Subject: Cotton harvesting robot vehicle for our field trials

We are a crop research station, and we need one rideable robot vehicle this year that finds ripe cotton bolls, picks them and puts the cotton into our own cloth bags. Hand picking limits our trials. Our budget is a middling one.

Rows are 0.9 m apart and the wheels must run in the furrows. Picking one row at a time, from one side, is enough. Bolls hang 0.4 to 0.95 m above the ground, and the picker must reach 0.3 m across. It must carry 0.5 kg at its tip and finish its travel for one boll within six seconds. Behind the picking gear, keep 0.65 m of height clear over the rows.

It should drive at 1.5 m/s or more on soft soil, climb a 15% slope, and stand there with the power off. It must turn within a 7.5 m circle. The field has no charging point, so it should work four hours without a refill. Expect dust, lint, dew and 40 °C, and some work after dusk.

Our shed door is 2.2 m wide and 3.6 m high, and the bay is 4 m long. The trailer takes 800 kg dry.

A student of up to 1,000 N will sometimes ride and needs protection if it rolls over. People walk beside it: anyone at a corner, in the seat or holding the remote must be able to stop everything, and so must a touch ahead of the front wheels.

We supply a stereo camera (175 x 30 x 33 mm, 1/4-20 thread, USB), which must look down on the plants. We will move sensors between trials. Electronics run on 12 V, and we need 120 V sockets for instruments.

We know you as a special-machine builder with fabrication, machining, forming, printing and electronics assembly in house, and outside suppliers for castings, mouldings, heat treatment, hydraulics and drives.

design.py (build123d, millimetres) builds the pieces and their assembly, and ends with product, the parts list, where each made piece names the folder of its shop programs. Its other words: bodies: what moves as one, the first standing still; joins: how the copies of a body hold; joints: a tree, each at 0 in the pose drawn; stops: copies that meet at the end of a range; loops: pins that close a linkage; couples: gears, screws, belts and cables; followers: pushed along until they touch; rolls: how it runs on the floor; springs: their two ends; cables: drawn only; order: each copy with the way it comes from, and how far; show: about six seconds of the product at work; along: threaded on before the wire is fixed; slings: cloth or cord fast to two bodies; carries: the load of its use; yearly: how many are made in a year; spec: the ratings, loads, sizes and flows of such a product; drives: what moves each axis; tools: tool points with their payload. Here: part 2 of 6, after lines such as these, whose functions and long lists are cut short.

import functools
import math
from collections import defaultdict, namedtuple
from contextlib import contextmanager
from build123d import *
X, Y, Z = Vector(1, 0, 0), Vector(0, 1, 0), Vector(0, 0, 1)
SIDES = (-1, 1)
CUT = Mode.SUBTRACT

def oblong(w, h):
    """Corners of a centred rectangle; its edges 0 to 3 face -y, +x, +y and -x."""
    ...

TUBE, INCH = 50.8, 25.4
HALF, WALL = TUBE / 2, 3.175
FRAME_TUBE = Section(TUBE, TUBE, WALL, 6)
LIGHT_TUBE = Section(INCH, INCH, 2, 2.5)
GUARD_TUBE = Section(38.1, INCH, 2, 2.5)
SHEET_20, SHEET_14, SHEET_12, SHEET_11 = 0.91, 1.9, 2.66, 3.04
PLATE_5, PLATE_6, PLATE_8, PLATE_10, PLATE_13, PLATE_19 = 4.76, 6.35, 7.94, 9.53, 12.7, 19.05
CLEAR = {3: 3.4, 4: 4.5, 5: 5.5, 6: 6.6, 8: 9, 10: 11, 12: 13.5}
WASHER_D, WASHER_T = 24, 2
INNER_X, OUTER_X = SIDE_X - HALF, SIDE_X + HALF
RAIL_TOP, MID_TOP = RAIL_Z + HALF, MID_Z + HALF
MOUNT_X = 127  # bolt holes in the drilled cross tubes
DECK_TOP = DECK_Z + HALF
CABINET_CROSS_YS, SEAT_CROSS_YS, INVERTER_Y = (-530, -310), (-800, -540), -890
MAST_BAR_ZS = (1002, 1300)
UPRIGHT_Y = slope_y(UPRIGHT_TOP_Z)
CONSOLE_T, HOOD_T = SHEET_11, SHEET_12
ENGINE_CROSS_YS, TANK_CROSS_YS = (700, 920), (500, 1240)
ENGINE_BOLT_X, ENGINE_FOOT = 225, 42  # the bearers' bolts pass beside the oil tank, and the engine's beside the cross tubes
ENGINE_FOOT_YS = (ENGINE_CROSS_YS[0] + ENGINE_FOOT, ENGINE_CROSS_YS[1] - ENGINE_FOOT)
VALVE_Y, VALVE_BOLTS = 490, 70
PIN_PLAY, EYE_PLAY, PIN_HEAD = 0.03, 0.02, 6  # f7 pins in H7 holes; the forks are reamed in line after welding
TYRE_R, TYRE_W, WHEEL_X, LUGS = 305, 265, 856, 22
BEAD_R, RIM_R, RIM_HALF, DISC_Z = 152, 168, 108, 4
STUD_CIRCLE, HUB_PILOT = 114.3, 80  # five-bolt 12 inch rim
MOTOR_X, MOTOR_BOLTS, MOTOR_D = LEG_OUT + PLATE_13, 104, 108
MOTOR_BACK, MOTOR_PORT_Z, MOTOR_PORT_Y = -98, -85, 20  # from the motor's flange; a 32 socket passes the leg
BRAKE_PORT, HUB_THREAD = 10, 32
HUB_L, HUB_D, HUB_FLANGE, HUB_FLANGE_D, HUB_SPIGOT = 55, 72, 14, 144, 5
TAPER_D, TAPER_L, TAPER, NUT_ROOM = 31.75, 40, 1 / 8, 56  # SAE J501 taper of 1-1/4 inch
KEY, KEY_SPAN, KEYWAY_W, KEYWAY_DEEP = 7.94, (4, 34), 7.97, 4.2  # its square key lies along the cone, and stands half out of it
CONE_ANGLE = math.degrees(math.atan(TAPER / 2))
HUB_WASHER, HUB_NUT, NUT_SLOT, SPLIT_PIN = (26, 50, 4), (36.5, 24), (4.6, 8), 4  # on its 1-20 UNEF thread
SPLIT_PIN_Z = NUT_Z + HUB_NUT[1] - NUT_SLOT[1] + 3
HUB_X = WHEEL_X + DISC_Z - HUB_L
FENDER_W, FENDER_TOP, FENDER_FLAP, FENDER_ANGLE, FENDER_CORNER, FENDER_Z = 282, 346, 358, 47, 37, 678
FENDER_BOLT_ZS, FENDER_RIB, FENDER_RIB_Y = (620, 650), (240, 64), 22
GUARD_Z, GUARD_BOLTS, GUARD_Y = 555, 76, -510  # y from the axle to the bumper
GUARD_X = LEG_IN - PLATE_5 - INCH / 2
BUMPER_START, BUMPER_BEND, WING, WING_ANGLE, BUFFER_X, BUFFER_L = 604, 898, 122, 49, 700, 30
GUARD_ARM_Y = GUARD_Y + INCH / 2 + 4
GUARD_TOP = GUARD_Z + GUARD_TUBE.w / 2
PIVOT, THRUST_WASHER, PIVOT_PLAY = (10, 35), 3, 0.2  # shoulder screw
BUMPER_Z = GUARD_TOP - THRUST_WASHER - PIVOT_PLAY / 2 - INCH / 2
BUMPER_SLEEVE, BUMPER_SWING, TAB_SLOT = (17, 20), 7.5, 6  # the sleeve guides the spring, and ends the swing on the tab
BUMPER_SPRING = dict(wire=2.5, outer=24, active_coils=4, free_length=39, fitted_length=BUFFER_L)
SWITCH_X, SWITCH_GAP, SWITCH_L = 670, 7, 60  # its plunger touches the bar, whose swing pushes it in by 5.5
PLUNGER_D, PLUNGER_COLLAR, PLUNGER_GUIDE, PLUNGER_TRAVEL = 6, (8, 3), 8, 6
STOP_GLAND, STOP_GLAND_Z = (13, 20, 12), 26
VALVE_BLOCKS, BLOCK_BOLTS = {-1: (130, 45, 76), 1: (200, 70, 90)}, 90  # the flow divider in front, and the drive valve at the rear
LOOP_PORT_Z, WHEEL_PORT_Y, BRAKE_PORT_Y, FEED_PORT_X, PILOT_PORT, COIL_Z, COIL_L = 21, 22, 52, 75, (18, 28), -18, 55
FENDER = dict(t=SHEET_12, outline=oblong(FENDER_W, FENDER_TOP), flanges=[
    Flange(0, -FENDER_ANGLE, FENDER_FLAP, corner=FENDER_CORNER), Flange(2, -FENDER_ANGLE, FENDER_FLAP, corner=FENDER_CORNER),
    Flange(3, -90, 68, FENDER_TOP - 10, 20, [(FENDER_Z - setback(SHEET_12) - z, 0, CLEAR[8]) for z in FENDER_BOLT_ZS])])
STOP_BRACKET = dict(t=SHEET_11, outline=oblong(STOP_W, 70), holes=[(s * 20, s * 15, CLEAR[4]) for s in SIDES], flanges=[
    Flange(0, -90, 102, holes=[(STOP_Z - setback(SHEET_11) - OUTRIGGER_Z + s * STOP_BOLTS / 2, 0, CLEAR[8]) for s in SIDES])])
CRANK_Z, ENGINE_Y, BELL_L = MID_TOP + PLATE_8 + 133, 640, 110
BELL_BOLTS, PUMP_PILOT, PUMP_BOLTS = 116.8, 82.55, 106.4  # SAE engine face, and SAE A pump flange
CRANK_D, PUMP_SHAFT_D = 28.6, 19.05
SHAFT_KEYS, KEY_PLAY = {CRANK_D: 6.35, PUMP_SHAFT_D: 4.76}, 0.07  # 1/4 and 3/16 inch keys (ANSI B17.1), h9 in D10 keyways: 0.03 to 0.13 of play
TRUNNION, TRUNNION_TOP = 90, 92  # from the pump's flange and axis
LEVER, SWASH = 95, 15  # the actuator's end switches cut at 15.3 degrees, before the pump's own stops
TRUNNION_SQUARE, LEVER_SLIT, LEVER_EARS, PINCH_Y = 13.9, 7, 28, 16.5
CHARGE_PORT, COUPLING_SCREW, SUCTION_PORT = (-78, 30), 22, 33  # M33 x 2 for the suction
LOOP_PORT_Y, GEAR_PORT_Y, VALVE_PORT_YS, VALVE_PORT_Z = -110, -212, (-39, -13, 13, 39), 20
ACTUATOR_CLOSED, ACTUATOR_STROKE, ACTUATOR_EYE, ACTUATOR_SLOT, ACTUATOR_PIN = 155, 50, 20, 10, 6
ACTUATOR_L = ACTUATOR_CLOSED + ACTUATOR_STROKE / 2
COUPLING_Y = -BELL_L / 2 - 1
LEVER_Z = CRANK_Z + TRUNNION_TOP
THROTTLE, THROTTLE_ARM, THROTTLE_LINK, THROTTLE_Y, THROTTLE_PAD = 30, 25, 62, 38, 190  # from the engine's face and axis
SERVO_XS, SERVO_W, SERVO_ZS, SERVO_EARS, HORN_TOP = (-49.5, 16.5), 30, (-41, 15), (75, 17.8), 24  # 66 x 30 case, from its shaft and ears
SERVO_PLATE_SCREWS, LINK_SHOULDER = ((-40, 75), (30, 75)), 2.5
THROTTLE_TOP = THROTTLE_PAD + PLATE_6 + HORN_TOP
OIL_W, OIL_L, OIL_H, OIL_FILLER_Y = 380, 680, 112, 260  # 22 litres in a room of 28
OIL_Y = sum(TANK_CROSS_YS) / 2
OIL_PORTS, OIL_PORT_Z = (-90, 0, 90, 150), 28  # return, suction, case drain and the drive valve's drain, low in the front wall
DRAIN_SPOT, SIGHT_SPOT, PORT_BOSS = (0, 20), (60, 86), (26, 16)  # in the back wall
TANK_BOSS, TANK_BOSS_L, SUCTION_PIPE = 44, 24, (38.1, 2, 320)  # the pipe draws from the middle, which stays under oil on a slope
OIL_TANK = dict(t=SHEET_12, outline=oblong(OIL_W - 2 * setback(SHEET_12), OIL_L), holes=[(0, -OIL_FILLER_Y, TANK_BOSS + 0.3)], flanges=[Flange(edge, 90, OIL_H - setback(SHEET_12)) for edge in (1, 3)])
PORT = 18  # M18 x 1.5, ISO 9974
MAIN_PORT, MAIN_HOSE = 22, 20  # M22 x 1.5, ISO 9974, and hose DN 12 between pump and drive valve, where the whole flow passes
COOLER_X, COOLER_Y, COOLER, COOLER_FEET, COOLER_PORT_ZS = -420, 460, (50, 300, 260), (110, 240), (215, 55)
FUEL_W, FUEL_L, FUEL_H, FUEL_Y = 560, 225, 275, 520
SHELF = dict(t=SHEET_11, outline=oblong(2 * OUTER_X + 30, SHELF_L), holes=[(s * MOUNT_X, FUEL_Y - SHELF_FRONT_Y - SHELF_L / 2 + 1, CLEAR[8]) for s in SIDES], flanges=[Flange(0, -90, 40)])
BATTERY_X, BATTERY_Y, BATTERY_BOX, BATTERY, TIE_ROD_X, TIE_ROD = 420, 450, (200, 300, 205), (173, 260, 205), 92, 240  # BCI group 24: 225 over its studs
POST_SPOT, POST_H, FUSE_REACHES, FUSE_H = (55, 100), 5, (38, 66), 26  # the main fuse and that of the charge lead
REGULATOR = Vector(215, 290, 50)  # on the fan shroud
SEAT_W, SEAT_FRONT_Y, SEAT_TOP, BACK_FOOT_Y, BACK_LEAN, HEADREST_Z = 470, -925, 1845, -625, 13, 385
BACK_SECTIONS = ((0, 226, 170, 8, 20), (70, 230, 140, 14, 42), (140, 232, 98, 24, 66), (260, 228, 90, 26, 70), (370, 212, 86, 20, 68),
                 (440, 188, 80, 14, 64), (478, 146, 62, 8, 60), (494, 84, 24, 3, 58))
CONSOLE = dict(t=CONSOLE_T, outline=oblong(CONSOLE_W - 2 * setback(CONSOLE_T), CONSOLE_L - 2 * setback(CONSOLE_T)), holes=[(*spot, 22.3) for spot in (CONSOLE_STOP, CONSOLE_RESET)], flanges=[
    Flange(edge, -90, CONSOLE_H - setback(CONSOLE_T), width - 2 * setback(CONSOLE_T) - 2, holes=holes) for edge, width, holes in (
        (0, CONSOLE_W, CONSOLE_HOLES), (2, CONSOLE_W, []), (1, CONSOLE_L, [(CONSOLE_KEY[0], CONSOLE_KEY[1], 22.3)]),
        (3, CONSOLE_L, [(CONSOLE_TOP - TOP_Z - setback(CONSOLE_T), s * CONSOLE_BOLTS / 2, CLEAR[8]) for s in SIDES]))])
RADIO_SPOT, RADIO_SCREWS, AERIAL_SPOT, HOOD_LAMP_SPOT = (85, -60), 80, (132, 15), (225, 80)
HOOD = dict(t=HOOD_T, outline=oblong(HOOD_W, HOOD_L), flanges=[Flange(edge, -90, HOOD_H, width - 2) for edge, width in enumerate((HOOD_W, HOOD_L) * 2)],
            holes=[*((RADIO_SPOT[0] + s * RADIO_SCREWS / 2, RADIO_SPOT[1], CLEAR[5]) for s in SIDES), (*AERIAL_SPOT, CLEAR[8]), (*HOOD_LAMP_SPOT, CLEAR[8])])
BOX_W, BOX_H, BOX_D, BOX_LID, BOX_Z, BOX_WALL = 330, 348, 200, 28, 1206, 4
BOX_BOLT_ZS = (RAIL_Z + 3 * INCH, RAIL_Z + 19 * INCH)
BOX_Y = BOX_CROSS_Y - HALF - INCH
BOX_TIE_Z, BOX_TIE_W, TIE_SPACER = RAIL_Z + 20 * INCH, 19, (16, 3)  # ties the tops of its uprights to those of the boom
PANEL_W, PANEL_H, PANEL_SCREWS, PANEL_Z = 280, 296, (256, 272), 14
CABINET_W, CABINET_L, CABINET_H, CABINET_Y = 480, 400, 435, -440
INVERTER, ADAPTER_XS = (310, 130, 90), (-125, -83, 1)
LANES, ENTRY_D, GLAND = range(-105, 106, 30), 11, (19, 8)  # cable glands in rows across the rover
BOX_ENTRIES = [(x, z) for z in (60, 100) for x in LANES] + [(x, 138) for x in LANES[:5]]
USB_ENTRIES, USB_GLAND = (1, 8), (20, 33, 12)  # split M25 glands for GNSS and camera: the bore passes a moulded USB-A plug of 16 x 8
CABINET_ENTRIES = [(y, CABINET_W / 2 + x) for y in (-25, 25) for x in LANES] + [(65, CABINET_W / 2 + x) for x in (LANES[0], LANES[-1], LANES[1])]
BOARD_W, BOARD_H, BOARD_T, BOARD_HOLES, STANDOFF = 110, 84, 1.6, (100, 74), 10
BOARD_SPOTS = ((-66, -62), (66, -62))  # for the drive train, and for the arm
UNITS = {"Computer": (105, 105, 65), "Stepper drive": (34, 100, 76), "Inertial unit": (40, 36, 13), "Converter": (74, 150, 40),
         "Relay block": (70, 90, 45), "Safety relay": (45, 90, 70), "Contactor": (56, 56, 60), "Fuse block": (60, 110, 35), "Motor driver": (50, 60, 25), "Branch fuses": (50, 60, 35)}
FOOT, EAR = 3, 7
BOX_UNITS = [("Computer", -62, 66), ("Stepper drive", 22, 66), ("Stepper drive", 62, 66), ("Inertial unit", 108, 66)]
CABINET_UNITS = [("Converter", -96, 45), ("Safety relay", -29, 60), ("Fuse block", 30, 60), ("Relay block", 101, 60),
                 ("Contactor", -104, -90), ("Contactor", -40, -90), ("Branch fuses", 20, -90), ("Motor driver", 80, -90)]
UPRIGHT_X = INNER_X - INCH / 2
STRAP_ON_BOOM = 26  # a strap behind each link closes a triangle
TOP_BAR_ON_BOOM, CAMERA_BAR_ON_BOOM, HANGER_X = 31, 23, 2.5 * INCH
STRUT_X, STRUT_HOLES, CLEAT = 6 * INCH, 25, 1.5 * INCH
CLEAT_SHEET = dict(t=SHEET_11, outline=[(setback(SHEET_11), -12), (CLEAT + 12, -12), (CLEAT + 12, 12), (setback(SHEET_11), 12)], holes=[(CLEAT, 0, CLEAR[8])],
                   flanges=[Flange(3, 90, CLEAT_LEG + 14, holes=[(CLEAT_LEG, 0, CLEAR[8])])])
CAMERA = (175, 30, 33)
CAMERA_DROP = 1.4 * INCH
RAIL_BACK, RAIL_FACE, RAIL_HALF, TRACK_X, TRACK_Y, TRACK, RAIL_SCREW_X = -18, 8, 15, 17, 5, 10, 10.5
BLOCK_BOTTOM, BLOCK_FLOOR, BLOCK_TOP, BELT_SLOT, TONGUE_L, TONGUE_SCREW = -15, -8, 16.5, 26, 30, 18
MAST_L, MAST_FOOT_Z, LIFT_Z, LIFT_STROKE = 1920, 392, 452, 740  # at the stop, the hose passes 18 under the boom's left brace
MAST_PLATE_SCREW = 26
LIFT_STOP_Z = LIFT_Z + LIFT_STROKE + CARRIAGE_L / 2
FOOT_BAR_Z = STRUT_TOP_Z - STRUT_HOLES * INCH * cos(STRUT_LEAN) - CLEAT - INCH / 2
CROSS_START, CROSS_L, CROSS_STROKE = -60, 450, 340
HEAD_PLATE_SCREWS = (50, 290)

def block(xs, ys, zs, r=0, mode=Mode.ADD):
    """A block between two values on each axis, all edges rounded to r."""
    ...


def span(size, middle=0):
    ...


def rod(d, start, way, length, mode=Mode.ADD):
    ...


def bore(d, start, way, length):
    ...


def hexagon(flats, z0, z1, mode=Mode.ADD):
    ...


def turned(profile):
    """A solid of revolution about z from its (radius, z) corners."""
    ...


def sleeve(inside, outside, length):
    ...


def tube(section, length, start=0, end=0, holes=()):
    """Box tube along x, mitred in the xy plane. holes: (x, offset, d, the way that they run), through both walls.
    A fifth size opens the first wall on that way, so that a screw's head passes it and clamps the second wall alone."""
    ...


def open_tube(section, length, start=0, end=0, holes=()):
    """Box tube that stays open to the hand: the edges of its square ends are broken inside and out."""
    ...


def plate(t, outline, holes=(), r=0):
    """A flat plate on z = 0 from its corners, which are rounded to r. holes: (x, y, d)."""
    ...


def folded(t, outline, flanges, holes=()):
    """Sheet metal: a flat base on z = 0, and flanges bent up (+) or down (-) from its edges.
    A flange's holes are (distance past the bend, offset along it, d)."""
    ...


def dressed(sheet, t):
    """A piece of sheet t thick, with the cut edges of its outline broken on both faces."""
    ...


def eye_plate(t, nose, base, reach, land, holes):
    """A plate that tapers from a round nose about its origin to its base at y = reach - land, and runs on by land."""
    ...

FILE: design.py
def make_fender():
    """The top with its two flaps, and the narrower flange that is bolted to the leg."""
    t, (*flaps, flange) = FENDER["t"], FENDER["flanges"]
    with BuildPart() as fender:
        add(dressed(folded(t, FENDER["outline"], flaps), t))
        add(dressed(folded(t, oblong(FENDER_W, flange.width), [flange]), t))
    return fender.part


def make_fender_rib():
    """Stands in the corner between the fender's top and its flange."""
    length, deep = FENDER_RIB
    return plate(SHEET_11, [(6, 0), (0, -6), (0, -deep), (12, -deep), (length, -10), (length, 0)])


def make_wheel_motor(brake=False):
    """In front it has a tail shaft and an encoder's holes; at the rear, the port that lifts its brake."""
    with BuildPart() as motor:
        with BuildSketch():
            RectangleRounded(132, 132, 14)
            with GridLocations(MOTOR_BOLTS, MOTOR_BOLTS, 2, 2):
                Circle(CLEAR[12] / 2, mode=CUT)
        extrude(amount=16)
        rod(MOTOR_D, (0, 0, MOTOR_BACK), Z, -MOTOR_BACK)
        add(turned([(0, 16), (52, 16), (52, 50), (42, 70), (42, 88), (0, 88)]))
        bore(36.1, (0, 0, 10), Z, 80)
        bore(10.1, (0, 0, MOTOR_BACK + 20 * brake), Z, 110)
        for s in SIDES:
            bore(PORT, (s * MOTOR_PORT_Y, MOTOR_D / 2, MOTOR_PORT_Z), -Y, 22)
            if not brake:
                bore(3, (s * 16, 0, MOTOR_BACK), Z, 8)
        if brake:
            bore(BRAKE_PORT, (MOTOR_D / 2, 0, MOTOR_PORT_Z), -X, 12)
    return motor.part


def along_cone(seat):
    """The taper's flank, from its big end at z = seat: x points out of the cone, and z along it."""
    return Location((TAPER_D / 2, 0, seat), (0, -CONE_ANGLE, 0))


def make_wheel_shaft(brake=False):
    seat, grip, tail = HUB_X - MOTOR_X, TAPER_L - 2, MOTOR_BACK + (20.1 if brake else -10)
    small = (TAPER_D - grip * TAPER) / 2
    with BuildPart() as shaft:
        add(turned([(0, tail), (5, tail), (5, 10.1), (18, 10.1), (18, seat - 3), (TAPER_D / 2, seat - 3), (TAPER_D / 2, seat),
                    (small, seat + grip), (INCH / 2, seat + grip), (INCH / 2, seat + grip + HUB_THREAD), (0, seat + grip + HUB_THREAD)]))
        with Locations(along_cone(seat)):
            block(span(KEY), span(KEY), KEY_SPAN)
        bore(SPLIT_PIN, (-INCH, 0, seat + SPLIT_PIN_Z), X, 2 * INCH)
    return shaft.part


def make_wheel_encoder():
    with BuildPart() as encoder:
        with BuildSketch():
            with Locations((0, 6)):
                SlotOverall(56, 42, rotation=90)
            Circle(7.1, mode=CUT)
            with GridLocations(32, 0, 2, 1):
                Circle(CLEAR[3] / 2, mode=CUT)
        extrude(amount=-10)
    return encoder.part


def make_encoder_hub():
    return sleeve(9.95, 14, 9)


def make_hub():
    small = (TAPER_D - TAPER_L * TAPER) / 2
    with BuildPart() as hub:
        with BuildSketch(Plane.XZ):
            Polygon((TAPER_D / 2, 0), (HUB_D / 2 - 1, 0), (HUB_D / 2, 1), (HUB_D / 2, HUB_L - HUB_FLANGE), (HUB_FLANGE_D / 2, HUB_L - HUB_FLANGE), (HUB_FLANGE_D / 2, HUB_L),
                    (HUB_PILOT / 2 - 0.1, HUB_L), (HUB_PILOT / 2 - 0.1, HUB_L + HUB_SPIGOT - 1), (HUB_PILOT / 2 - 1.1, HUB_L + HUB_SPIGOT), (NUT_ROOM / 2, HUB_L + HUB_SPIGOT),
                    (NUT_ROOM / 2, TAPER_L), (small, TAPER_L), align=None)
        revolve(axis=Axis.Z)
        with Locations(along_cone(0)):
            block((-KEY, KEYWAY_DEEP), span(KEYWAY_W), (-2, TAPER_L + 2), mode=CUT)
        with PolarLocations(STUD_CIRCLE / 2, 5):
            Hole(6)
    return hub.part


def make_hub_nut():
    (flats, height), (wide, deep) = HUB_NUT, NUT_SLOT
    with BuildPart() as nut:
        hexagon(flats, 0, height - deep)
        rod(flats - 2, (0, 0, 0), Z, height)
        bore(INCH, (0, 0, 0), Z, height)
        with Locations((0, 0, height)), PolarLocations(0, 3, angular_range=180):
            Box(2 * flats, wide, 2 * deep, mode=CUT)
    return nut.part


def make_split_pin():
    """Its legs are drawn as one wire, and the bend behind the nut as a crossbar"""
    crown = HUB_NUT[0] / 2 - 1
    with BuildPart() as pin:
        rod(SPLIT_PIN - 0.3, (0, 0, -crown - 2), Z, 2 * crown + 4)
        with Locations(Location((0, 0, crown + 4), (90, 0, 0))):
            Torus(2.7, 1.3)
        block(span(12), span(SPLIT_PIN - 0.3), (-crown - 2.2, -crown - 0.2))
    return pin.part


def make_rim():
    outer = [(RIM_R, RIM_HALF + 4), (RIM_R, RIM_HALF), (BEAD_R, RIM_HALF - 4), (BEAD_R, 78), (140, 62), (136, 30)]
    inner = [(133, 30), (137, 63), (149, 79), (149, RIM_HALF - 6), (154, RIM_HALF), (162, RIM_HALF + 4)]
    disc = [(133, DISC_Z + 4), (HUB_PILOT / 2, DISC_Z + 4), (HUB_PILOT / 2, DISC_Z), (133, DISC_Z)]
    with BuildPart() as rim:
        with BuildSketch(Plane.XZ):
            Polygon(*outer, *((r, -z) for r, z in outer[::-1]), *((r, -z) for r, z in inner[::-1]), *disc[::-1], *inner, align=None)
        revolve(axis=Axis.Z)
        with PolarLocations(STUD_CIRCLE / 2, 5):
            Hole(CLEAR[12] / 2)
    return rim.part


def make_tyre_valve():
    with BuildPart() as valve:
        rod(9, (0, -143, 71), Vector(0, 0.8, 0.6), 34)
    return valve.part


def make_tyre():
    crown, shoulder, side = TYRE_R - 11, (268, 116), (222, TYRE_W / 2)
    heel = [(BEAD_R, 92), (BEAD_R, RIM_HALF - 4), (RIM_R, RIM_HALF)]
    crown_r = (shoulder[1] ** 2 + (crown - shoulder[0]) ** 2) / (2 * (crown - shoulder[0]))
    with BuildPart() as tyre:
        with BuildSketch(Plane.XZ):
            with BuildLine():
                for s in SIDES:
                    Polyline(*((r, s * z) for r, z in heel))
                    ThreePointArc(*((r, s * z) for r, z in (heel[-1], side, shoulder)))
                    ThreePointArc(*((r, s * z) for r, z in (heel[0], (side[0], side[1] - 10), (shoulder[0] - 8, shoulder[1] - 6))))
                ThreePointArc(shoulder, (crown, 0), (shoulder[0], -shoulder[1]))
                ThreePointArc((shoulder[0] - 8, shoulder[1] - 6), (crown - 10, 0), (shoulder[0] - 8, 6 - shoulder[1]))
            make_face()
        revolve(axis=Axis.Z)
        lugs = []
        for row, (across, wide) in enumerate(((-22, 34), (-14, 30), (-7, 26), (0, 30), (7, 26), (14, 30), (22, 34))):  # degrees over the crown
            seat = Pos(crown - crown_r, 0, 0) * Rot(0, -across, 0) * Pos(crown_r + 3.3, 0, 0) * Rot(20 * (row % 2) * math.copysign(1, across), 0, 0)
            lug = seat * Solid.make_box(14.6, 36, wide, Plane((-7.3, -18, -wide / 2)))
            lugs += [Rot(0, 0, (k + row % 2 / 2) * 360 / LUGS) * lug for k in range(LUGS)]
        add(lugs)
    return tyre.part


def make_guard_foot():
    return plate(PLATE_5, oblong(TUBE, GUARD_BOLTS + 26), [(0, s * GUARD_BOLTS / 2, CLEAR[8]) for s in SIDES], r=6)


def make_guard_arm():
    return open_tube(GUARD_TUBE, HALF - GUARD_ARM_Y)


def make_guard_gusset():
    """Carries the bumper's pivot bolt, at its origin."""
    reach = BUFFER_X - GUARD_X + 25
    return plate(PLATE_6, [(-18, -14), (18, -14), (32, 41), (reach, 41), (reach, 58), (12, 105), (-18, 105)], [(0, 0, PIVOT[0] + PIVOT_PLAY)], r=6)


def make_guard_tab():
    """Seats the bumper's spring, at its origin, and holds its switch."""
    switch, top = SWITCH_X - BUFFER_X, GUARD_TOP - BUMPER_Z
    with BuildPart() as tab:
        add(plate(PLATE_6, [(switch - 15, -top), (18, -top), (18, top), (switch - 15, top)], [(switch, 0, 12.3)], r=2))
        with BuildSketch():
            with Locations((-TAB_SLOT / 2, 0)):
                SlotCenterToCenter(TAB_SLOT, CLEAR[8])
        extrude(amount=PLATE_6, mode=CUT)
    return tab.part


def make_bumper_bar():
    return open_tube(LIGHT_TUBE, BUMPER_BEND - BUMPER_START, end=-WING_ANGLE / 2, holes=[(GUARD_X - BUMPER_START, 0, PIVOT[0] + PIVOT_PLAY, Z), (BUFFER_X - BUMPER_START, 0, CLEAR[8], Y)])


def make_bumper_wing():
    return tube(LIGHT_TUBE, WING, WING_ANGLE / 2)


def make_bumper_sleeve():
    return sleeve(8, *BUMPER_SLEEVE)


def make_bumper_spring():
    return sleeve(BUMPER_SPRING["outer"] - 2 * BUMPER_SPRING["wire"], BUMPER_SPRING["outer"], BUFFER_L)


def make_bumper_switch():
    """Its plunger leaves it at z = 0. The contacts and their return spring are left out"""
    with BuildPart() as switch:
        rod(12, (0, 0, 0), Z, SWITCH_L)
        chamfer(switch.edges().filter_by(GeomType.CIRCLE), 0.6)
        bore(PLUNGER_D + 0.06, (0, 0, 0), Z, PLUNGER_GUIDE)
        bore(PLUNGER_COLLAR[0] + 0.1, (0, 0, PLUNGER_GUIDE), Z, PLUNGER_COLLAR[1] + PLUNGER_TRAVEL)
    return switch.part


def make_switch_plunger():
    with BuildPart() as plunger:
        rod(PLUNGER_D, (0, 0, -SWITCH_GAP), Z, SWITCH_GAP + PLUNGER_GUIDE)
        fillet(plunger.edges().group_by(Axis.Z)[0], 2.5)
        rod(PLUNGER_COLLAR[0], (0, 0, PLUNGER_GUIDE), Z, PLUNGER_COLLAR[1])
    return plunger.part


def make_stop_bracket():
    return folded(**STOP_BRACKET)


def make_stop_box():
    with BuildPart() as box:
        with BuildSketch():
            RectangleRounded(68, 68, 5)
        extrude(amount=52)
        block(span(62), span(62), (9, 52), mode=CUT)
        for s in SIDES:
            bore(4, (s * 20, s * 15, 0), Z, 9)
        bore(STOP_GLAND[0], (0, 0, STOP_GLAND_Z), -X, 40)  # cable entry, toward the frame
    return box.part


def make_stop_gland():
    """Its rubber insert is left out"""
    inside, flats, high = STOP_GLAND
    with BuildPart() as nut:
        hexagon(flats, 0, high / 2)
        rod(flats - 1, (0, 0, 0), Z, high)
        fillet(nut.edges().group_by(Axis.Z)[-1], 2)
        bore(inside, (0, 0, 0), Z, high)
    return nut.part


def make_stop_lid():
    with BuildPart() as lid:
        with BuildSketch(Plane.XY.offset(52)):
            RectangleRounded(68, 68, 5)
            Circle(11, mode=CUT)
        extrude(amount=16)
        fillet(lid.faces().sort_by(Axis.Z)[-1].outer_wire().edges(), 2)
    return lid.part


def make_stop_button():
    """A 22 mm mushroom button with its contact block; the panel's face is z = 0."""
    return turned([(0, -40), (11, -40), (11, 0), (15, 0), (15, 10), (10, 10), (10, 18), (20, 18), (20, 24), (16, 29), (8, 32), (0, 32)])


# ================================================================ Power pack


def make_engine():
    """A V-twin; its crankshaft runs along y, and its output face is y = 0."""
    with BuildPart() as cylinder:
        block(span(96), span(108), (90, 240))
        block(span(100), span(116), span(44, 245), 14)
        for z in range(135, 216, 16):
            block(span(128), span(140), span(5, z))
    with BuildPart() as engine:
        block((-135, 135), (0, 250), (-110, 115), 25)
        block((-155, 155), (25, 310), (-133, -110), 4)
        rod(190, (0, 0, 0), Y, 20)
        for s in SIDES:
            bank = Pos(0, 125 + s * 15, 0) * Rot(0, s * 45, 0)
            add(bank * cylinder.part)
        block((-205, 205), (235, 345), (-105, 215), 45)  # fan shroud
        rod(210, (0, 340, 0), Y, 22)
        block(span(24, REGULATOR.X), span(50, REGULATOR.Y), span(70, REGULATOR.Z), 3)  # the alternator's regulator
        block((-60, 60), (90, 240), (100, 260), 10)  # carburettor
        block((-150, 150), (95, 320), (250, 335), 30)  # air cleaner
        rod(76, (165, 70, -40), Y, 170)  # starter
        rod(76, (-130, 110, -50), -X, 75)  # oil filter
        rod(84, (-195, 20, 40), Y, 200)  # silencer
        rod(30, (-195, 110, 40), Vector(1, 0, 1), 75)
        rod(28, (-195, 55, 40), -X, 55)
        bore(24, (-250, 55, 40), X, 20)
        block((-55, 45), (62, 92), (THROTTLE_PAD - 14, THROTTLE_PAD))  # pad for the throttle control
        rod(18, (THROTTLE_LINK, THROTTLE_Y, 105), Z, THROTTLE_TOP - 109.2)
        bore(8.1, (THROTTLE_LINK, THROTTLE_Y, THROTTLE_TOP), -Z, 45)
        for x, y in SERVO_PLATE_SCREWS:
            bore(5, (x, y, THROTTLE_PAD), -Z, 12)
        bore(CRANK_D + 0.1, (0, 0, 0), Y, 120)
        for x, z in oblong(BELL_BOLTS, BELL_BOLTS):
            bore(10, (x, 0, z), Y, 22)
        for s in SIDES:
            for y in ENGINE_FOOT_YS:
                bore(8, (s * MOUNT_X, y - ENGINE_Y, -133), Z, 20)
    return engine.part


def make_engine_bearer():
    """It lies on a cross tube along y = 0."""
    end, toe, edge = ENGINE_BOLT_X + 20, MOUNT_X + 25, ENGINE_FOOT + 18
    holes = [(s * x, y, CLEAR[d]) for s in SIDES for x, y, d in ((ENGINE_BOLT_X, 0, 10), (MOUNT_X, ENGINE_FOOT, 8))]
    return plate(PLATE_8, [(-end, -HALF), (end, -HALF), (end, HALF), (toe, edge), (-toe, edge), (-end, HALF)], holes, r=6)


def keyed_shaft(d, inside, outside):
    with BuildPart() as shaft:
        rod(d, (0, -outside, 0), Y, inside + outside)
        block(span(SHAFT_KEYS[d]), (-outside, 5 - outside + 30), (0, 0.6 * d))
    return shaft.part


def make_crankshaft():
    return keyed_shaft(CRANK_D, 119.9, 52)


def make_pump_shaft():
    return keyed_shaft(PUMP_SHAFT_D, 59.9, 48)


def make_coupling():
    """A jaw coupling between the crankshaft (y > 0) and the pump's shaft; its two hubs and their spider are one solid"""
    with BuildPart() as coupling:
        rod(65, (0, -38, 0), Y, 76)
        for d, s in ((CRANK_D, 1), (PUMP_SHAFT_D, -1)):
            bore(d + 0.03, (0, s * 3, 0), Y * s, 35)
            bore(8, (0, s * COUPLING_SCREW, 0), Z, 33)
            block(span(SHAFT_KEYS[d] + KEY_PLAY), sorted((s * 3, s * 38)), (0, 0.6 * d + 0.2), mode=CUT)
    return coupling.part


def make_bell_housing():
    with BuildPart() as bell:
        rod(195, (0, 0, 0), -Y, 12)
        rod(132, (0, 0, 0), -Y, BELL_L)
        bore(110, (0, 0, 0), -Y, BELL_L - 20)
        bore(PUMP_PILOT + 0.05, (0, 0, 0), -Y, BELL_L)
        bore(10, (0, COUPLING_Y - COUPLING_SCREW, 0), Z, 70)  # for the key of the coupling's set screw
        for x, z in oblong(BELL_BOLTS, BELL_BOLTS):
            bore(CLEAR[10], (x, 0, z), -Y, 12)
        for s in SIDES:
            bore(10, (s * PUMP_BOLTS / 2, -BELL_L, 0), Y, 20)
    return bell.part


def make_pump():
    """The piston pump with the steering pump behind it; its flange is y = 0."""
    with BuildPart() as pump:
        with BuildSketch(Plane.XZ):
            SlotOverall(134, 96)
            with GridLocations(PUMP_BOLTS, 0, 2, 1):
                Circle(CLEAR[10] / 2, mode=CUT)
        extrude(amount=14)
        rod(PUMP_PILOT, (0, 0, 0), Y, 6)
        rod(76, (0, 0, 0), -Y, 64)
        block((-62, 62), (-175, -60), (-62, 62), 14)
        block((-42, 42), (-245, -170), (-50, 50), 18)
        rod(44, (0, -TRUNNION, 55), Z, 20)
        bore(PUMP_SHAFT_D + 0.1, (0, 6, 0), -Y, 66)
        bore(20.1, (0, -TRUNNION, 75), -Z, 35)
        bore(PORT, (0, -TRUNNION, -62), Z, 16)  # case drain
        bore(SUCTION_PORT, (0, GEAR_PORT_Y, -50), Z, 18)  # feeds the steering pump and the charge pump
        bore(PORT, (42, GEAR_PORT_Y, 0), -X, 16)
        for s in SIDES:
            rod(30, (s * 55, LOOP_PORT_Y, -25), X * s, 22)
            bore(MAIN_PORT, (s * 77, LOOP_PORT_Y, -25), -X * s, 16)
        bore(BRAKE_PORT, (-62, *CHARGE_PORT), X, 12)  # charge pressure, for the brakes
    return pump.part


def make_trunnion():
    with BuildPart() as trunnion:
        rod(20, (0, 0, -PLATE_10), -Z, TRUNNION_TOP - PLATE_10 - 40.1)
        with BuildSketch(Plane.XY.offset(-PLATE_10)):
            Rectangle(TRUNNION_SQUARE, TRUNNION_SQUARE, rotation=45)
        extrude(amount=PLATE_10 - 0.3)
        bore(6, (0, 0, 0), -Z, 16)
    return trunnion.part


def make_swash_lever_blank():
    with BuildPart() as lever:
        with BuildSketch():
            Circle(17)
            with Locations((0, -LEVER / 2)):
                SlotCenterToCenter(LEVER, 22, rotation=90)
            Rectangle(LEVER_EARS, PINCH_Y + 7.5, align=(Align.CENTER, Align.MIN))
            Rectangle(TRUNNION_SQUARE + 0.1, TRUNNION_SQUARE + 0.1, rotation=45, mode=CUT)
            Rectangle(LEVER_SLIT, LEVER, align=(Align.CENTER, Align.MIN), mode=CUT)
            with Locations((0, -LEVER)):
                Circle(ACTUATOR_PIN / 2, mode=CUT)
        extrude(amount=PLATE_10)
    return lever.part


def make_swash_lever():
    """A screw across its slit draws all four flats onto the trunnion's square."""
    with BuildPart() as lever:
        add(make_swash_lever_blank())
        for way, d in ((X, CLEAR[5]), (-X, 5)):
            bore(d, (0, PINCH_Y, PLATE_10 / 2), way, LEVER_EARS)
    return lever.part


def make_lever_washer():
    return sleeve(6.4, WASHER_D, WASHER_T)


def make_actuator():
    """Its rear pin is the z axis, and its rod points along x; both eyes are slotted for a flat lug."""
    with BuildPart() as actuator:
        rod(20, (0, 0, -10), Z, 20)
        block((0, 16), span(20), span(20))
        block((14, 44), (-60, 22), span(44), 6)
        rod(33, (44, 0, 0), X, ACTUATOR_CLOSED - 61)
        rod(34, (44, -38, 0), X, 58)
        bore(20.3, (42, 0, 0), X, ACTUATOR_CLOSED)
        bore(ACTUATOR_PIN + EYE_PLAY, (0, 0, -10), Z, ACTUATOR_EYE)
        block((-10, 13), span(ACTUATOR_EYE), span(ACTUATOR_SLOT), mode=CUT)
    return actuator.part


def make_actuator_rod():
    with BuildPart() as ram:
        rod(20, (ACTUATOR_L - 10, 0, 0), -X, ACTUATOR_CLOSED - 54)
        block((ACTUATOR_L - 20, ACTUATOR_L + 10), span(16), span(ACTUATOR_EYE))
        bore(ACTUATOR_PIN + EYE_PLAY, (ACTUATOR_L, 0, -10), Z, ACTUATOR_EYE)
        block(span(32, ACTUATOR_L), span(ACTUATOR_EYE), span(ACTUATOR_SLOT), mode=CUT)
    return ram.part


def make_actuator_post():
    return tube(FRAME_TUBE, LEVER_Z - PLATE_10 - MID_TOP)


def make_actuator_lug():
    return eye_plate(PLATE_10, 11, TUBE + 10, OUTER_X + 5 - ACTUATOR_L, TUBE + 10, [(0, 0, ACTUATOR_PIN)])


def unit_on_rail(shape, side_ports=()):
    """Adds the ported foot by which a valve or filter stands on a mid rail."""
    with BuildPart() as unit:
        block(span(TUBE), span(110), (0, 34), 2)
        add(shape)
        for s in SIDES:
            bore(8, (0, s * VALVE_BOLTS / 2, 0), Z, 18)
            bore(PORT, (0, s * 55, VALVE_PORT_Z), -Y * s, 14)
        for y in side_ports:
            bore(13.2, (-HALF, y, VALVE_PORT_Z), X, 12)
    return unit.part


def make_steering_valve():
    with BuildPart() as valve:
        block(span(46), span(70), (30, 88), 3)
        rod(45, (0, -100, 62), Y, 200)
        for s in SIDES:
            block(span(28), span(28, s * 65), (80, 112), 3)
    return unit_on_rail(valve.part, VALVE_PORT_YS)


def make_oil_filter():
    return unit_on_rail(turned([(0, 30), (38, 30), (47, 40), (47, 160), (38, 172), (0, 172)]))


def servo_screws():
    return [(sum(SERVO_XS) / 2 + x, y) for x, y in oblong(*SERVO_EARS)]


def make_throttle_servo():
    """Its ears lie on z = 0, and its shaft is the z axis."""
    with BuildPart() as servo:
        block(SERVO_XS, span(SERVO_W), SERVO_ZS, 1.5)
        block(span(SERVO_EARS[0] + 8, sum(SERVO_XS) / 2), span(SERVO_W), (0, 4))
        rod(18, (0, 0, SERVO_ZS[1]), Z, 2)
        bore(8.1, (0, 0, SERVO_ZS[1] + 2), -Z, 14)
        for x, y in servo_screws():
            bore(CLEAR[4], (x, y, 0), Z, 4)
    return servo.part


def throttle_arm(shaft):
    """An arm along -y on a shaft of that length; its top is z = 0."""
    with BuildPart() as arm:
        with BuildSketch():
            with Locations((0, -THROTTLE_ARM / 2)):
                SlotCenterToCenter(THROTTLE_ARM, 12, rotation=90)
        extrude(amount=-4)
        rod(8, (0, 0, 0), -Z, shaft)
        bore(3, (0, -THROTTLE_ARM, 0), -Z, 4)
    return arm.part


def make_servo_horn():
    return throttle_arm(HORN_TOP - SERVO_ZS[1] + 11.9)


def make_throttle_lever():
    return throttle_arm(44.9)


def make_throttle_link():
    return plate(SHEET_14, oblong(THROTTLE_LINK + 12, 12), [(s * THROTTLE_LINK / 2, 0, 4.3) for s in SIDES], r=4)


def make_link_screw():
    with BuildPart() as screw:
        add(turned([(0, -LINK_SHOULDER - 4), (1.5, -LINK_SHOULDER - 4), (1.5, -LINK_SHOULDER), (2, -LINK_SHOULDER), (2, 0), (3.5, 0), (3.5, 3), (0, 3)]))
        hexagon(2, 1, 3, CUT)
    return screw.part


def make_servo_plate():
    holes = [*((x, y, 4) for x, y in servo_screws()), *((x, y - THROTTLE_Y, 6.6) for x, y in SERVO_PLATE_SCREWS)]
    with BuildPart() as mount:
        add(plate(PLATE_6, [(-64, -24), (42, -24), (42, 47), (-64, 47)], holes, r=6))
        block(span(SERVO_XS[1] - SERVO_XS[0] + 0.6, sum(SERVO_XS) / 2), span(SERVO_W + 0.6), (0, PLATE_6), mode=CUT)
    return mount.part


def valve_block(end):
    """A steel block with the ports for two wheels in its ends; it lies on an outrigger with y = 0."""
    length, deep, high = VALVE_BLOCKS[end]
    with BuildPart() as valve:
        block(span(length), (0, deep), span(high), 1.5)
        for s in SIDES:
            bore(CLEAR[8], (s * BLOCK_BOLTS / 2, 0, 0), Y, deep)
            for k in SIDES:
                bore(PORT, (s * length / 2, WHEEL_PORT_Y, k * LOOP_PORT_Z), -X * s, 16)
        with BuildSketch(Plane.XY.offset(high / 2)):  # the dividers' cartridges
            with Locations(*((s * length / 5, deep / 2) for s in SIDES)):
                RegularPolygon(13.5, 6, major_radius=False)
        extrude(amount=12)
    return valve.part


def make_flow_divider():
    with BuildPart() as divider:
        add(valve_block(-1))
        for k in SIDES:
            bore(PORT, (0, VALVE_BLOCKS[-1][1], k * LOOP_PORT_Z), -Y, 16)
    return divider.part


def make_drive_valve():
    length, deep, high = VALVE_BLOCKS[1]
    with BuildPart() as valve:
        add(valve_block(1))
        rod(36, (0, deep, COIL_Z), Y, COIL_L)
        add(turned([(0, 0), (14, 0), (14, -16), (6, -16), (6, -26), (19, -26), (19, -38), (0, -38)]).moved(Pos(0, deep / 2, -high / 2)))  # the hand pump that lifts the brakes for towing
        for s in SIDES:
            bore(BRAKE_PORT, (s * length / 2, BRAKE_PORT_Y, 0), -X * s, 12)
            bore(13.2, (s * PILOT_PORT[0], deep, PILOT_PORT[1]), -Y, 12)  # charge pressure, and drain
            for k, port in zip(SIDES, (PORT, MAIN_PORT)):
                bore(port, (s * FEED_PORT_X, deep, k * LOOP_PORT_Z), -Y, 16)  # from the pump above, to the front below
    return valve.part

def make_cooler_tray():
    left, half = -COOLER_FEET[0] / 2 - 20, COOLER[1] / 2
    right = -INNER_X - 8 - COOLER_X
    return plate(PLATE_5, [(left, -half), (right, -half), (right, half), (left, half)], [(x, y, CLEAR[8]) for x, y in oblong(*COOLER_FEET)], r=10)


def make_oil_cooler():
    """A finned core between two headers, on two feet; its fan draws toward -x, behind a guard."""
    deep, length, high = COOLER
    with BuildPart() as cooler:
        block(span(deep), span(length - 72), (3, high), 2)
        for s in SIDES:
            block(span(deep + 10), span(40, s * (length / 2 - 20)), (20, high), 5)
            block(span(COOLER_FEET[0] + 24), span(36, s * COOLER_FEET[1] / 2), (0, 4))
            block(span(deep - 10), span(30, s * COOLER_FEET[1] / 2), (0, 24))
        for z in range(20, high - 10, 14):
            block((deep / 2 - 6, deep), span(length - 84), span(8, z), mode=CUT)
        rod(220, (-deep / 2, 0, high / 2 + 4), -X, 40)
        for d in (204, 168, 132):
            add(sleeve(d - 20, d, 8).moved(at((-deep / 2 - 40, 0, high / 2 + 4), X)), mode=CUT)
        rod(90, (-deep / 2, 0, high / 2 + 4), -X, 65)
        for z in COOLER_PORT_ZS:
            bore(PORT, (deep / 2 + 5, 20 - length / 2, z), -X, 16)
        for x, y in oblong(*COOLER_FEET):
            bore(CLEAR[8], (x, y, 0), Z, 4)
    return cooler.part


def make_oil_tank():
    return folded(**OIL_TANK)


def make_oil_floor_blank():
    holes = [(s * MOUNT_X, y - OIL_Y, CLEAR[8]) for s in SIDES for y in TANK_CROSS_YS]
    return plate(SHEET_12, oblong(OIL_W + 16, TANK_CROSS_YS[1] - TANK_CROSS_YS[0] + 36), holes, r=10)


def make_oil_floor():
    return dressed(make_oil_floor_blank(), SHEET_12)


def make_oil_front_blank():
    return plate(SHEET_12, oblong(OIL_W, OIL_H), [(x, OIL_PORT_Z - OIL_H / 2, (PORT_BOSS[0] if x else TANK_BOSS) + 0.3) for x in OIL_PORTS])


def make_oil_front():
    return dressed(make_oil_front_blank(), SHEET_12)


def make_oil_back_blank():
    return plate(SHEET_12, oblong(OIL_W, OIL_H), [(x, z - OIL_H / 2, PORT_BOSS[0] + 0.3) for x, z in (DRAIN_SPOT, SIGHT_SPOT)])


def make_oil_back():
    return dressed(make_oil_back_blank(), SHEET_12)


def make_oil_port():
    return sleeve(PORT, *PORT_BOSS)


def make_drain_plug():
    with BuildPart() as plug:
        rod(23, (0, 0, 0), Z, 4)
        rod(PORT, (0, 0, 0), -Z, 12)
        hexagon(8, -3.5, 4, CUT)
    return plug.part


def make_sight_glass():
    with BuildPart() as glass:
        hexagon(22, 0, 7)
        rod(PORT, (0, 0, 0), -Z, 9)
        bore(13, (0, 0, 7), -Z, 2)
    return glass.part


def make_tank_boss():
    """For the suction hose, and for the filler."""
    return sleeve(SUCTION_PORT, TANK_BOSS, TANK_BOSS_L)


def make_suction_pipe():
    d, wall, length = SUCTION_PIPE
    with BuildPart() as pipe:
        rod(d, (0, 0, 0), X, length)
        bore(d - 2 * wall, (0, 0, 0), X, length)
    return pipe.part


def make_filler_cap():
    return turned([(0, -16), (SUCTION_PORT / 2, -16), (SUCTION_PORT / 2, 0), (30, 0), (30, 18), (24, 24), (0, 24)])


def make_shelf():
    return dressed(folded(**SHELF), SHELF["t"])


def make_heat_shield_blank():
    return plate(SHEET_11, [(-270, 0), (270, 0), (270, 290), (305, 375), (300, 390), (-300, 390), (-305, 375), (-270, 290)], r=6)


def make_heat_shield():
    return dressed(make_heat_shield_blank(), SHEET_11)


def make_fuel_tank():
    with BuildPart() as tank:
        block(span(FUEL_W), span(FUEL_L), (0, FUEL_H), 32)
        block(span(FUEL_W + 8), span(FUEL_L + 8), span(10, 0.65 * FUEL_H), 3)  # mould seam
        block(span(FUEL_W - 8), span(FUEL_L - 8), (12, FUEL_H - 4), 28, CUT)
        for s in SIDES:
            block(span(36, s * 215), span(60, -FUEL_L / 2 + 25), (25, 150), 10)
            block(span(26, s * 215), span(30, -FUEL_L / 2), (20, 140), 8, CUT)
            bore(8, (s * MOUNT_X, 0, 0), Z, 11)
        rod(64, (-150, 0, FUEL_H - 2), Z, 30)
        rod(9, (FUEL_W / 2 - 2, 70, 40), X, 16)  # outlet
    return tank.part


def make_battery_tray_blank():
    w, l, _ = BATTERY_BOX
    outline = [(INNER_X + 8 - BATTERY_X, -l / 2 - 10), (w / 2 + 15, -l / 2 - 10), (w / 2 + 15, l / 2 + 10), (INNER_X + 8 - BATTERY_X, l / 2 + 10)]
    return plate(PLATE_5, outline, [(s * TIE_ROD_X, 0, CLEAR[6]) for s in SIDES], r=10)


def make_battery_tray():
    return dressed(make_battery_tray_blank(), PLATE_5)


def make_battery_box():
    w, l, h = BATTERY_BOX
    with BuildPart() as box:
        for z, grow, mode in ((0, 0, Mode.ADD), (3, -6, CUT)):
            with BuildSketch(Plane.XY.offset(z)):
                RectangleRounded(w + grow, l + grow, 12 + grow / 2)
            extrude(amount=h, mode=mode)
            split(bisect_by=Plane.XY.offset(h), keep=Keep.BOTTOM)
        for s in SIDES:
            block(span(100), span(22, s * (l / 2 + 9)), (h - 62, h - 42), 2)  # handles
            bore(CLEAR[6], (s * TIE_ROD_X, 0, 0), Z, 3)
            for k in SIDES:  # ribs that locate the battery
                block(span(4, s * (BATTERY[0] / 2 + 2.2)), span(90, k * 65), (2, 15))
            block(span(BATTERY[0] - 40), span(4, s * (BATTERY[1] / 2 + 2.2)), (2, 15))
    return box.part


def make_battery():
    w, l, h = BATTERY
    with BuildPart() as battery:
        block(span(w), span(l), (0, h), 4)
        for s in SIDES:
            rod(17, (POST_SPOT[0], s * POST_SPOT[1], h), Z, POST_H)
            rod(8, (POST_SPOT[0], s * POST_SPOT[1], h + POST_H), Z, 15)
            block(span(36), span(80, s * 65), (h - 2, h + 8), 2)
    return battery.part


def make_terminal_fuse():
    """A bar on the battery's stud, with two fuses, each under a covered stud."""
    with BuildPart() as fuse:
        block(span(20), (-11, FUSE_REACHES[-1] + 11), (0, 4))
        for reach in FUSE_REACHES:
            block(span(24), span(24, reach), (0, FUSE_H), 3)
        bore(8.4, (0, 0, 0), Z, 4)
    return fuse.part


def make_hold_down():
    return plate(PLATE_5, oblong(2 * TIE_ROD_X + 18, INCH), [(s * TIE_ROD_X, 0, CLEAR[6]) for s in SIDES], r=4)


def make_tie_rod():
    with BuildPart() as tie:
        rod(6, (0, 0, 0), -Z, TIE_ROD)
    return tie.part


# ================================================================ Driver's place


def make_seat():
    """A one-piece tractor seat; z = 0 is the underside of its runners."""
    top = SEAT_TOP - DECK_TOP
    with BuildPart() as back:
        for z, half, thick, wrap, middle in BACK_SECTIONS:
            with BuildSketch(Plane.XY.offset(z)):
                end = half - thick / 2
                SlotArc(Edge.make_three_point_arc((-end, middle - wrap), (0, middle), (end, middle - wrap)), thick)
        loft()
    with BuildSketch(Plane.XZ.offset(-60)) as seam:  # the groove round the headrest pad
        with Locations((0, HEADREST_Z)):
            Trapezoid(310, 130, 70, rotation=180)
        fillet(seam.vertices(), 52)
        add(offset(seam.sketch, -8, mode=Mode.PRIVATE), mode=CUT)
    groove = extrude(seam.sketch, amount=90) - back.part.moved(Pos(0, 6, 0))
    with BuildPart() as seat:
        block(span(SEAT_W), (SEAT_FRONT_Y, BACK_FOOT_Y + 90), (top - 88, top), 40)
        block(span(SEAT_W - 36), (SEAT_FRONT_Y + 22, BACK_FOOT_Y + 95), (22, top - 50), 12)  # pan
        add(Pos(0, BACK_FOOT_Y, top - 70) * Rot(-BACK_LEAN, 0, 0) * (back.part - groove))
        for s in SIDES:
            block(span(32, s * MOUNT_X), (SEAT_CROSS_YS[0] - 40, SEAT_CROSS_YS[1] + 20), (0, 26))
            for y in SEAT_CROSS_YS:
                bore(8, (s * MOUNT_X, y, 0), Z, 20)
        block((-SEAT_W / 2 - 15, 40 - SEAT_W / 2), span(75, BACK_FOOT_Y), (30, 110), 6)  # the lap belt, rolled up in its retractor
        block((SEAT_W / 2 - 40, SEAT_W / 2 + 6), span(20, BACK_FOOT_Y), (40, 110), 3)
        block((SEAT_W / 2 - 8, SEAT_W / 2 + 15), span(48, BACK_FOOT_Y), (100, top - 5), 5)  # its buckle
    return seat.part


def make_console():
    return dressed(folded(**CONSOLE), CONSOLE_T)


def make_reset_button():
    """A flush 22 mm push button with its contact block; the panel's face is z = 0."""
    return turned([(0, -40), (11, -40), (11, 0), (14.75, 0), (14.75, 9), (13, 11), (11.25, 11), (11.25, 10), (0, 10)])


def make_key_switch():
    with BuildPart() as switch:
        block(span(100), span(84), (0, 3))  # hour meter and legend plate
        add(turned([(0, -34), (11, -34), (11, 3), (16, 3), (16, 14), (0, 14)]))
        block(span(26), span(7), (12, 38), 3)
    return switch.part


def make_hood():
    return dressed(folded(**HOOD), HOOD_T)


def make_radio_receiver():
    with BuildPart() as radio:
        block(span(120), span(85), (0, 105), 8)
        block(span(128), span(93), (100, 175), 10)
        for s in SIDES:
            bore(5, (s * RADIO_SCREWS / 2, 0, 0), Z, 12)
    return radio.part


def make_aerial():
    return turned([(0, -14), (4, -14), (4, 0), (14, 0), (14, 12), (7, 30), (6, 520), (0, 524)])


def make_gnss_receiver():
    with BuildPart() as receiver:
        rod(34, (0, 0, 0), Z, 30)
        block(span(140), span(140), (25, 100), 30)
        bore(8, (0, 0, 0), Z, 20)
    return receiver.part


def make_lamp():
    """A work lamp that shines along -y, under the bolt of its bracket."""
    with BuildPart() as lamp:
        block(span(44), span(26), (-20, 0), 2)
        block(span(104), (-40, 35), (-96, -18), 9)
        block(span(92), (-40, -34), (-90, -24), mode=CUT)
        bore(8, (0, 0, 0), -Z, 18)
    return lamp.part


def make_lamp_lens():
    with BuildPart() as lens:
        block(span(92), (-43, -34), (-90, -24), 3)
    return lens.part


def make_socket_strip():
    with BuildPart() as strip:
        block(span(320), span(58), (0, 38), 6)
        for x in (*range(-125, 2, 42), 90, 132):
            block(span(26, x), span(28), (35, 38), mode=CUT)
        block(span(16, 48), span(28), (36, 43), 2)  # rocker
        rod(14, (105, -29, 20), -Y, 4)  # breaker's button
        for s in SIDES:
            bore(8, (s * MOUNT_X, 0, 0), Z, 18)
    return strip.part


def make_inverter():
    """It hangs by its tapped top, which is z = 0."""
    w, l, h = INVERTER
    with BuildPart() as inverter:
        block(span(w), span(l), (-h, 0), 3)
        for s in SIDES:
            for z in range(12, h - 8, 11):
                block(span(w - 12), span(14, s * l / 2), span(6, -z), mode=CUT)
            bore(8, (s * MOUNT_X, 0, 0), -Z, 18)
    return inverter.part


def make_plug_adapter():
    with BuildPart() as adapter:
        block(span(26.1), span(28), (-3, 2))  # its blades and the socket's spring contacts
        block(span(40), (-16, 56), (0, 34), 5)
    return adapter.part


# ================================================================ Electrics


def panel_screws():
    return oblong(*PANEL_SCREWS)


def lid_screws(w, h):
    return oblong(w - 20, h - 20)


def enclosure(w, h, deep, wall):
    """A box open toward +z, with bosses for a panel and posts for the lid's screws."""
    with BuildPart() as box:
        with BuildSketch():
            RectangleRounded(w, h, 10)
        extrude(amount=deep)
        block(span(w - 2 * wall), span(h - 2 * wall), (wall, deep), mode=CUT)
        for x, y in panel_screws():
            rod(16, (x, y, 0), Z, PANEL_Z)
            bore(5, (x, y, PANEL_Z), -Z, 10)
        for x, y in lid_screws(w, h):
            rod(18, (x, y, deep), -Z, 25)
            bore(5, (x, y, deep), -Z, 16)
    return box.part


@functools.cache
def gland():
    """Its rubber insert, which seals and grips the cable, is left out"""
    return sleeve(ENTRY_D, *GLAND)


def split_gland():
    """Two halves that close round a lead with its plug on; its slit rubber insert is left out"""
    inside, outside, high = USB_GLAND
    with BuildPart() as halves:
        add(sleeve(inside, outside, high))
        block(span(outside + 2), span(0.6), (2, high), mode=CUT)
    return halves.part


def make_front_box():
    with BuildPart() as box:
        add(enclosure(BOX_W, BOX_H, BOX_D - BOX_LID, BOX_WALL))
        for z in BOX_BOLT_ZS:
            block(span(BOX_W - 40), span(70, z - BOX_Z - math.copysign(20, z - BOX_Z)), (0, BOX_WALL))
            for s in SIDES:
                bore(CLEAR[8], (s * MOUNT_X, z - BOX_Z, 0), Z, BOX_WALL)
        add([(split_gland() if k in USB_ENTRIES else gland()).moved(at((x, -BOX_H / 2, z), -Y)) for k, (x, z) in enumerate(BOX_ENTRIES)])
        for k, (x, z) in enumerate(BOX_ENTRIES):
            bore(USB_GLAND[0] if k in USB_ENTRIES else ENTRY_D, (x, -BOX_H / 2, z), Y, BOX_WALL)
    return box.part


def make_front_lid():
    with BuildPart() as lid:
        with BuildSketch():
            RectangleRounded(BOX_W, BOX_H, 10)
        extrude(amount=BOX_LID)
        fillet(lid.edges().group_by(Axis.Z)[-1], 5)
        block(span(BOX_W - 40), span(BOX_H - 40), (0, BOX_LID - BOX_WALL), mode=CUT)
        for s in SIDES:
            for x in (-120, 0, 120):  # hinges and latches
                block(span(30, x), span(14, s * (BOX_H / 2 + 5)), (0, 18), 2)
            block(span(12, s * (BOX_W / 2 + 2)), span(40, -40), (0, 18), 2)
        for x, y in lid_screws(BOX_W, BOX_H):
            bore(CLEAR[5], (x, y, 0), Z, BOX_LID)
            bore(10, (x, y, 4), Z, BOX_LID)
    return lid.part


def make_cabinet():
    """It lies as the front box does; its door faces the rover's left."""
    with BuildPart() as cabinet:
        add(enclosure(CABINET_L, CABINET_H, CABINET_W - 4, 2))
        for s in SIDES:
            for y in CABINET_CROSS_YS:  # weld nuts
                foot = (y - CABINET_Y, -CABINET_H / 2, CABINET_W / 2 + s * MOUNT_X)
                rod(16, foot, Y, 12)
                bore(8, foot, Y, 12)
        add([gland().moved(at((x, 2 - CABINET_H / 2, z), Y)) for x, z in CABINET_ENTRIES])
        for x, z in CABINET_ENTRIES:
            bore(ENTRY_D, (x, -CABINET_H / 2, z), Y, 2)
    return cabinet.part


def make_cabinet_door():
    return plate(4, oblong(CABINET_L, CABINET_H), [(x, y, CLEAR[5]) for x, y in lid_screws(CABINET_L, CABINET_H)], r=10)


def unit_screws(name, x=0, y=0):
    return [(x, y + s * (UNITS[name][1] / 2 + EAR)) for s in SIDES]


def standoff_spots():
    return [(x + dx, y + dy) for x, y in BOARD_SPOTS for dx, dy in oblong(*BOARD_HOLES)]


def panel(units, more=()):
    holes = [(x, y, CLEAR[5]) for x, y in panel_screws()] + [(x, y, 4) for unit in units for x, y in unit_screws(*unit)]
    return plate(PLATE_5, oblong(PANEL_W, PANEL_H), [*holes, *more], r=6)


def make_box_panel():
    return panel(BOX_UNITS, [(x, y, 3) for x, y in standoff_spots()])


def make_cabinet_panel():
    return panel(CABINET_UNITS)


def make_unit(name):
    """A cased electronic unit with cooling ribs and a row of terminals."""
    w, h, deep = UNITS[name]
    with BuildPart() as unit:
        block(span(min(w, 30)), span(h + 4 * EAR), (0, FOOT))
        block(span(w), span(h), (0, deep), 2)
        for k in range(int(w // 12) * (deep > 30)):
            block(span(5, 12 * k + 6 - 6 * (w // 12)), (10 - h / 4, h / 2), (deep - 6, deep), mode=CUT)
        block(span(w - 10), (4 - h / 2, 16 - h / 2), (deep - 2, deep + 9))
        for x, y in unit_screws(name):
            bore(CLEAR[4], (x, y, 0), Z, FOOT)
    return unit.part


def make_controller_board():
    return plate(BOARD_T, oblong(BOARD_W, BOARD_H), [(x, y, 3.2) for x, y in oblong(*BOARD_HOLES)])


def make_standoff():
    with BuildPart() as standoff:
        hexagon(5.5, 0, STANDOFF)
        rod(3, (0, 0, 0), -Z, 6)
        bore(3, (0, 0, STANDOFF), -Z, 7)
    return standoff.part


# ================================================================ Boom and mast


def make_perforated(count):
    """Perforated tube of count holes; the first lies half a pitch from its end."""
    return open_tube(LIGHT_TUBE, count * INCH, holes=[((k + 0.5) * INCH, 0, CLEAR[8], way) for k in range(count) for way in (Y, Z)])


def make_strut_spacer():
    return sleeve(8.5, 16, UPRIGHT_X - STRUT_X - INCH)


def make_box_tie_blank():
    holes = [(s * x, 0, CLEAR[8]) for s in SIDES for x in (MOUNT_X, UPRIGHT_X)]
    return plate(PLATE_6, oblong(2 * UPRIGHT_X + 22, BOX_TIE_W), holes, r=4)


def make_box_tie():
    return dressed(make_box_tie_blank(), PLATE_6)


def tie_spacer_length():
    return BOX_Y - PLATE_6 - UPRIGHT_Y - INCH / 2


def make_tie_spacer():
    d, wall = TIE_SPACER
    with BuildPart() as spacer:
        rod(d, (0, 0, 0), X, tie_spacer_length())
        bore(d - 2 * wall, (0, 0, 0), X, tie_spacer_length())
    return spacer.part


def strap_ends():
    """On the boom, and on the brace."""
    return point(BOOM_AT, 0, -STRAP_ON_BOOM * INCH, 0), boom_link()[1]


def make_boom_strap():
    top, end = strap_ends()
    centres = round((end - top).length, 1)
    return plate(SHEET_11, oblong(centres + INCH, INCH), [(s * centres / 2, 0, CLEAR[8]) for s in SIDES], r=8)


def make_cleat():
    return folded(**CLEAT_SHEET)


def make_camera_plate():
    """It takes both bolts of both hangers, and so keeps them square."""
    low, high = -CAMERA_DROP - 16, 2 * INCH + 13
    holes = [(0, -CAMERA_DROP, CLEAR[6]), *((s * HANGER_X, y, CLEAR[8]) for s in SIDES for y in (0, 2 * INCH))]
    return plate(SHEET_11, [(-85, low), (85, low), (85, high), (-85, high)], holes, r=5)


def make_stereo_camera():
    """It stands on its 1/4-20 thread at the origin and looks along -y."""
    w, h, deep = CAMERA
    with BuildPart() as camera:
        with BuildSketch(Plane.XZ):
            with Locations((0, h / 2)):
                RectangleRounded(w, h, 12)
        extrude(amount=deep / 2, both=True)
        for s in SIDES:
            bore(18, (s * 60, -deep / 2, h / 2), Y, 2)
        bore(6.35, (0, 0, 0), Z, 8)
    return camera.part


def make_camera_screw():
    with BuildPart() as screw:
        rod(9.5, (0, 0, 0), Z, 6.35)
        hexagon(4.76, 3, 6.35, CUT)
        rod(6.35, (0, 0, 0), -Z, 9.5)
    return screw.part


def mast_plate(t, bolt_x, screw_ys):
    holes = [(s * bolt_x, 0, CLEAR[8]) for s in SIDES] + [(s * RAIL_SCREW_X, y, CLEAR[5]) for s, y in zip(SIDES, screw_ys)]
    half, low, high = bolt_x + 14, min(*screw_ys, -2) - 12, max(screw_ys) + 12
    return plate(t, [(-half, low), (half, low), (half, high), (-half, high)], holes, r=5)


def make_mast_plate():
    return mast_plate(PLATE_10, 1.5 * INCH, (-MAST_PLATE_SCREW, MAST_PLATE_SCREW))


def make_mast_foot_plate():
    return mast_plate(PLATE_5, INCH, [MAST_FOOT_Z + TONGUE_SCREW - FOOT_BAR_Z] * 2)


# ================================================================ Linear axes


def mast_screws():
    """The tapped holes in the mast's back, (x, z)."""
    plates = [(-s * RAIL_SCREW_X, z + s * MAST_PLATE_SCREW) for z in MAST_BAR_ZS for s in SIDES]
    pairs = (LIFT_STOP_Z + PLATE_19 / 2, MAST_FOOT_Z + TONGUE_SCREW, MAST_FOOT_Z + MAST_L - TONGUE_SCREW)
    return [(x, z - MAST_FOOT_Z) for x, z in plates + [(s * RAIL_SCREW_X, z) for z in pairs for s in SIDES]]


def cross_rail_screws():
    return [(s * RAIL_SCREW_X, z) for z in (TONGUE_SCREW, CROSS_L - TONGUE_SCREW, *(x - CROSS_START for x in HEAD_PLATE_SCREWS)) for s in SIDES]


def rail(length, screws):
    with BuildPart() as profile:
        with BuildSketch():
            with Locations((0, (RAIL_BACK + RAIL_FACE) / 2)):
                RectangleRounded(2 * RAIL_HALF, RAIL_FACE - RAIL_BACK, 1.5)
                RectangleRounded(11, 20, 1.5, mode=CUT)  # the belt returns inside
            with Locations(*((s * TRACK_X, TRACK_Y) for s in SIDES)):
                Circle(TRACK / 2)
        extrude(amount=length)
        for x, z in screws:
            bore(5, (x, RAIL_BACK, z), Y, 14)
    return profile.part


def make_mast_rail():
    return rail(MAST_L, mast_screws())


def make_cross_rail():
    return rail(CROSS_L, cross_rail_screws())
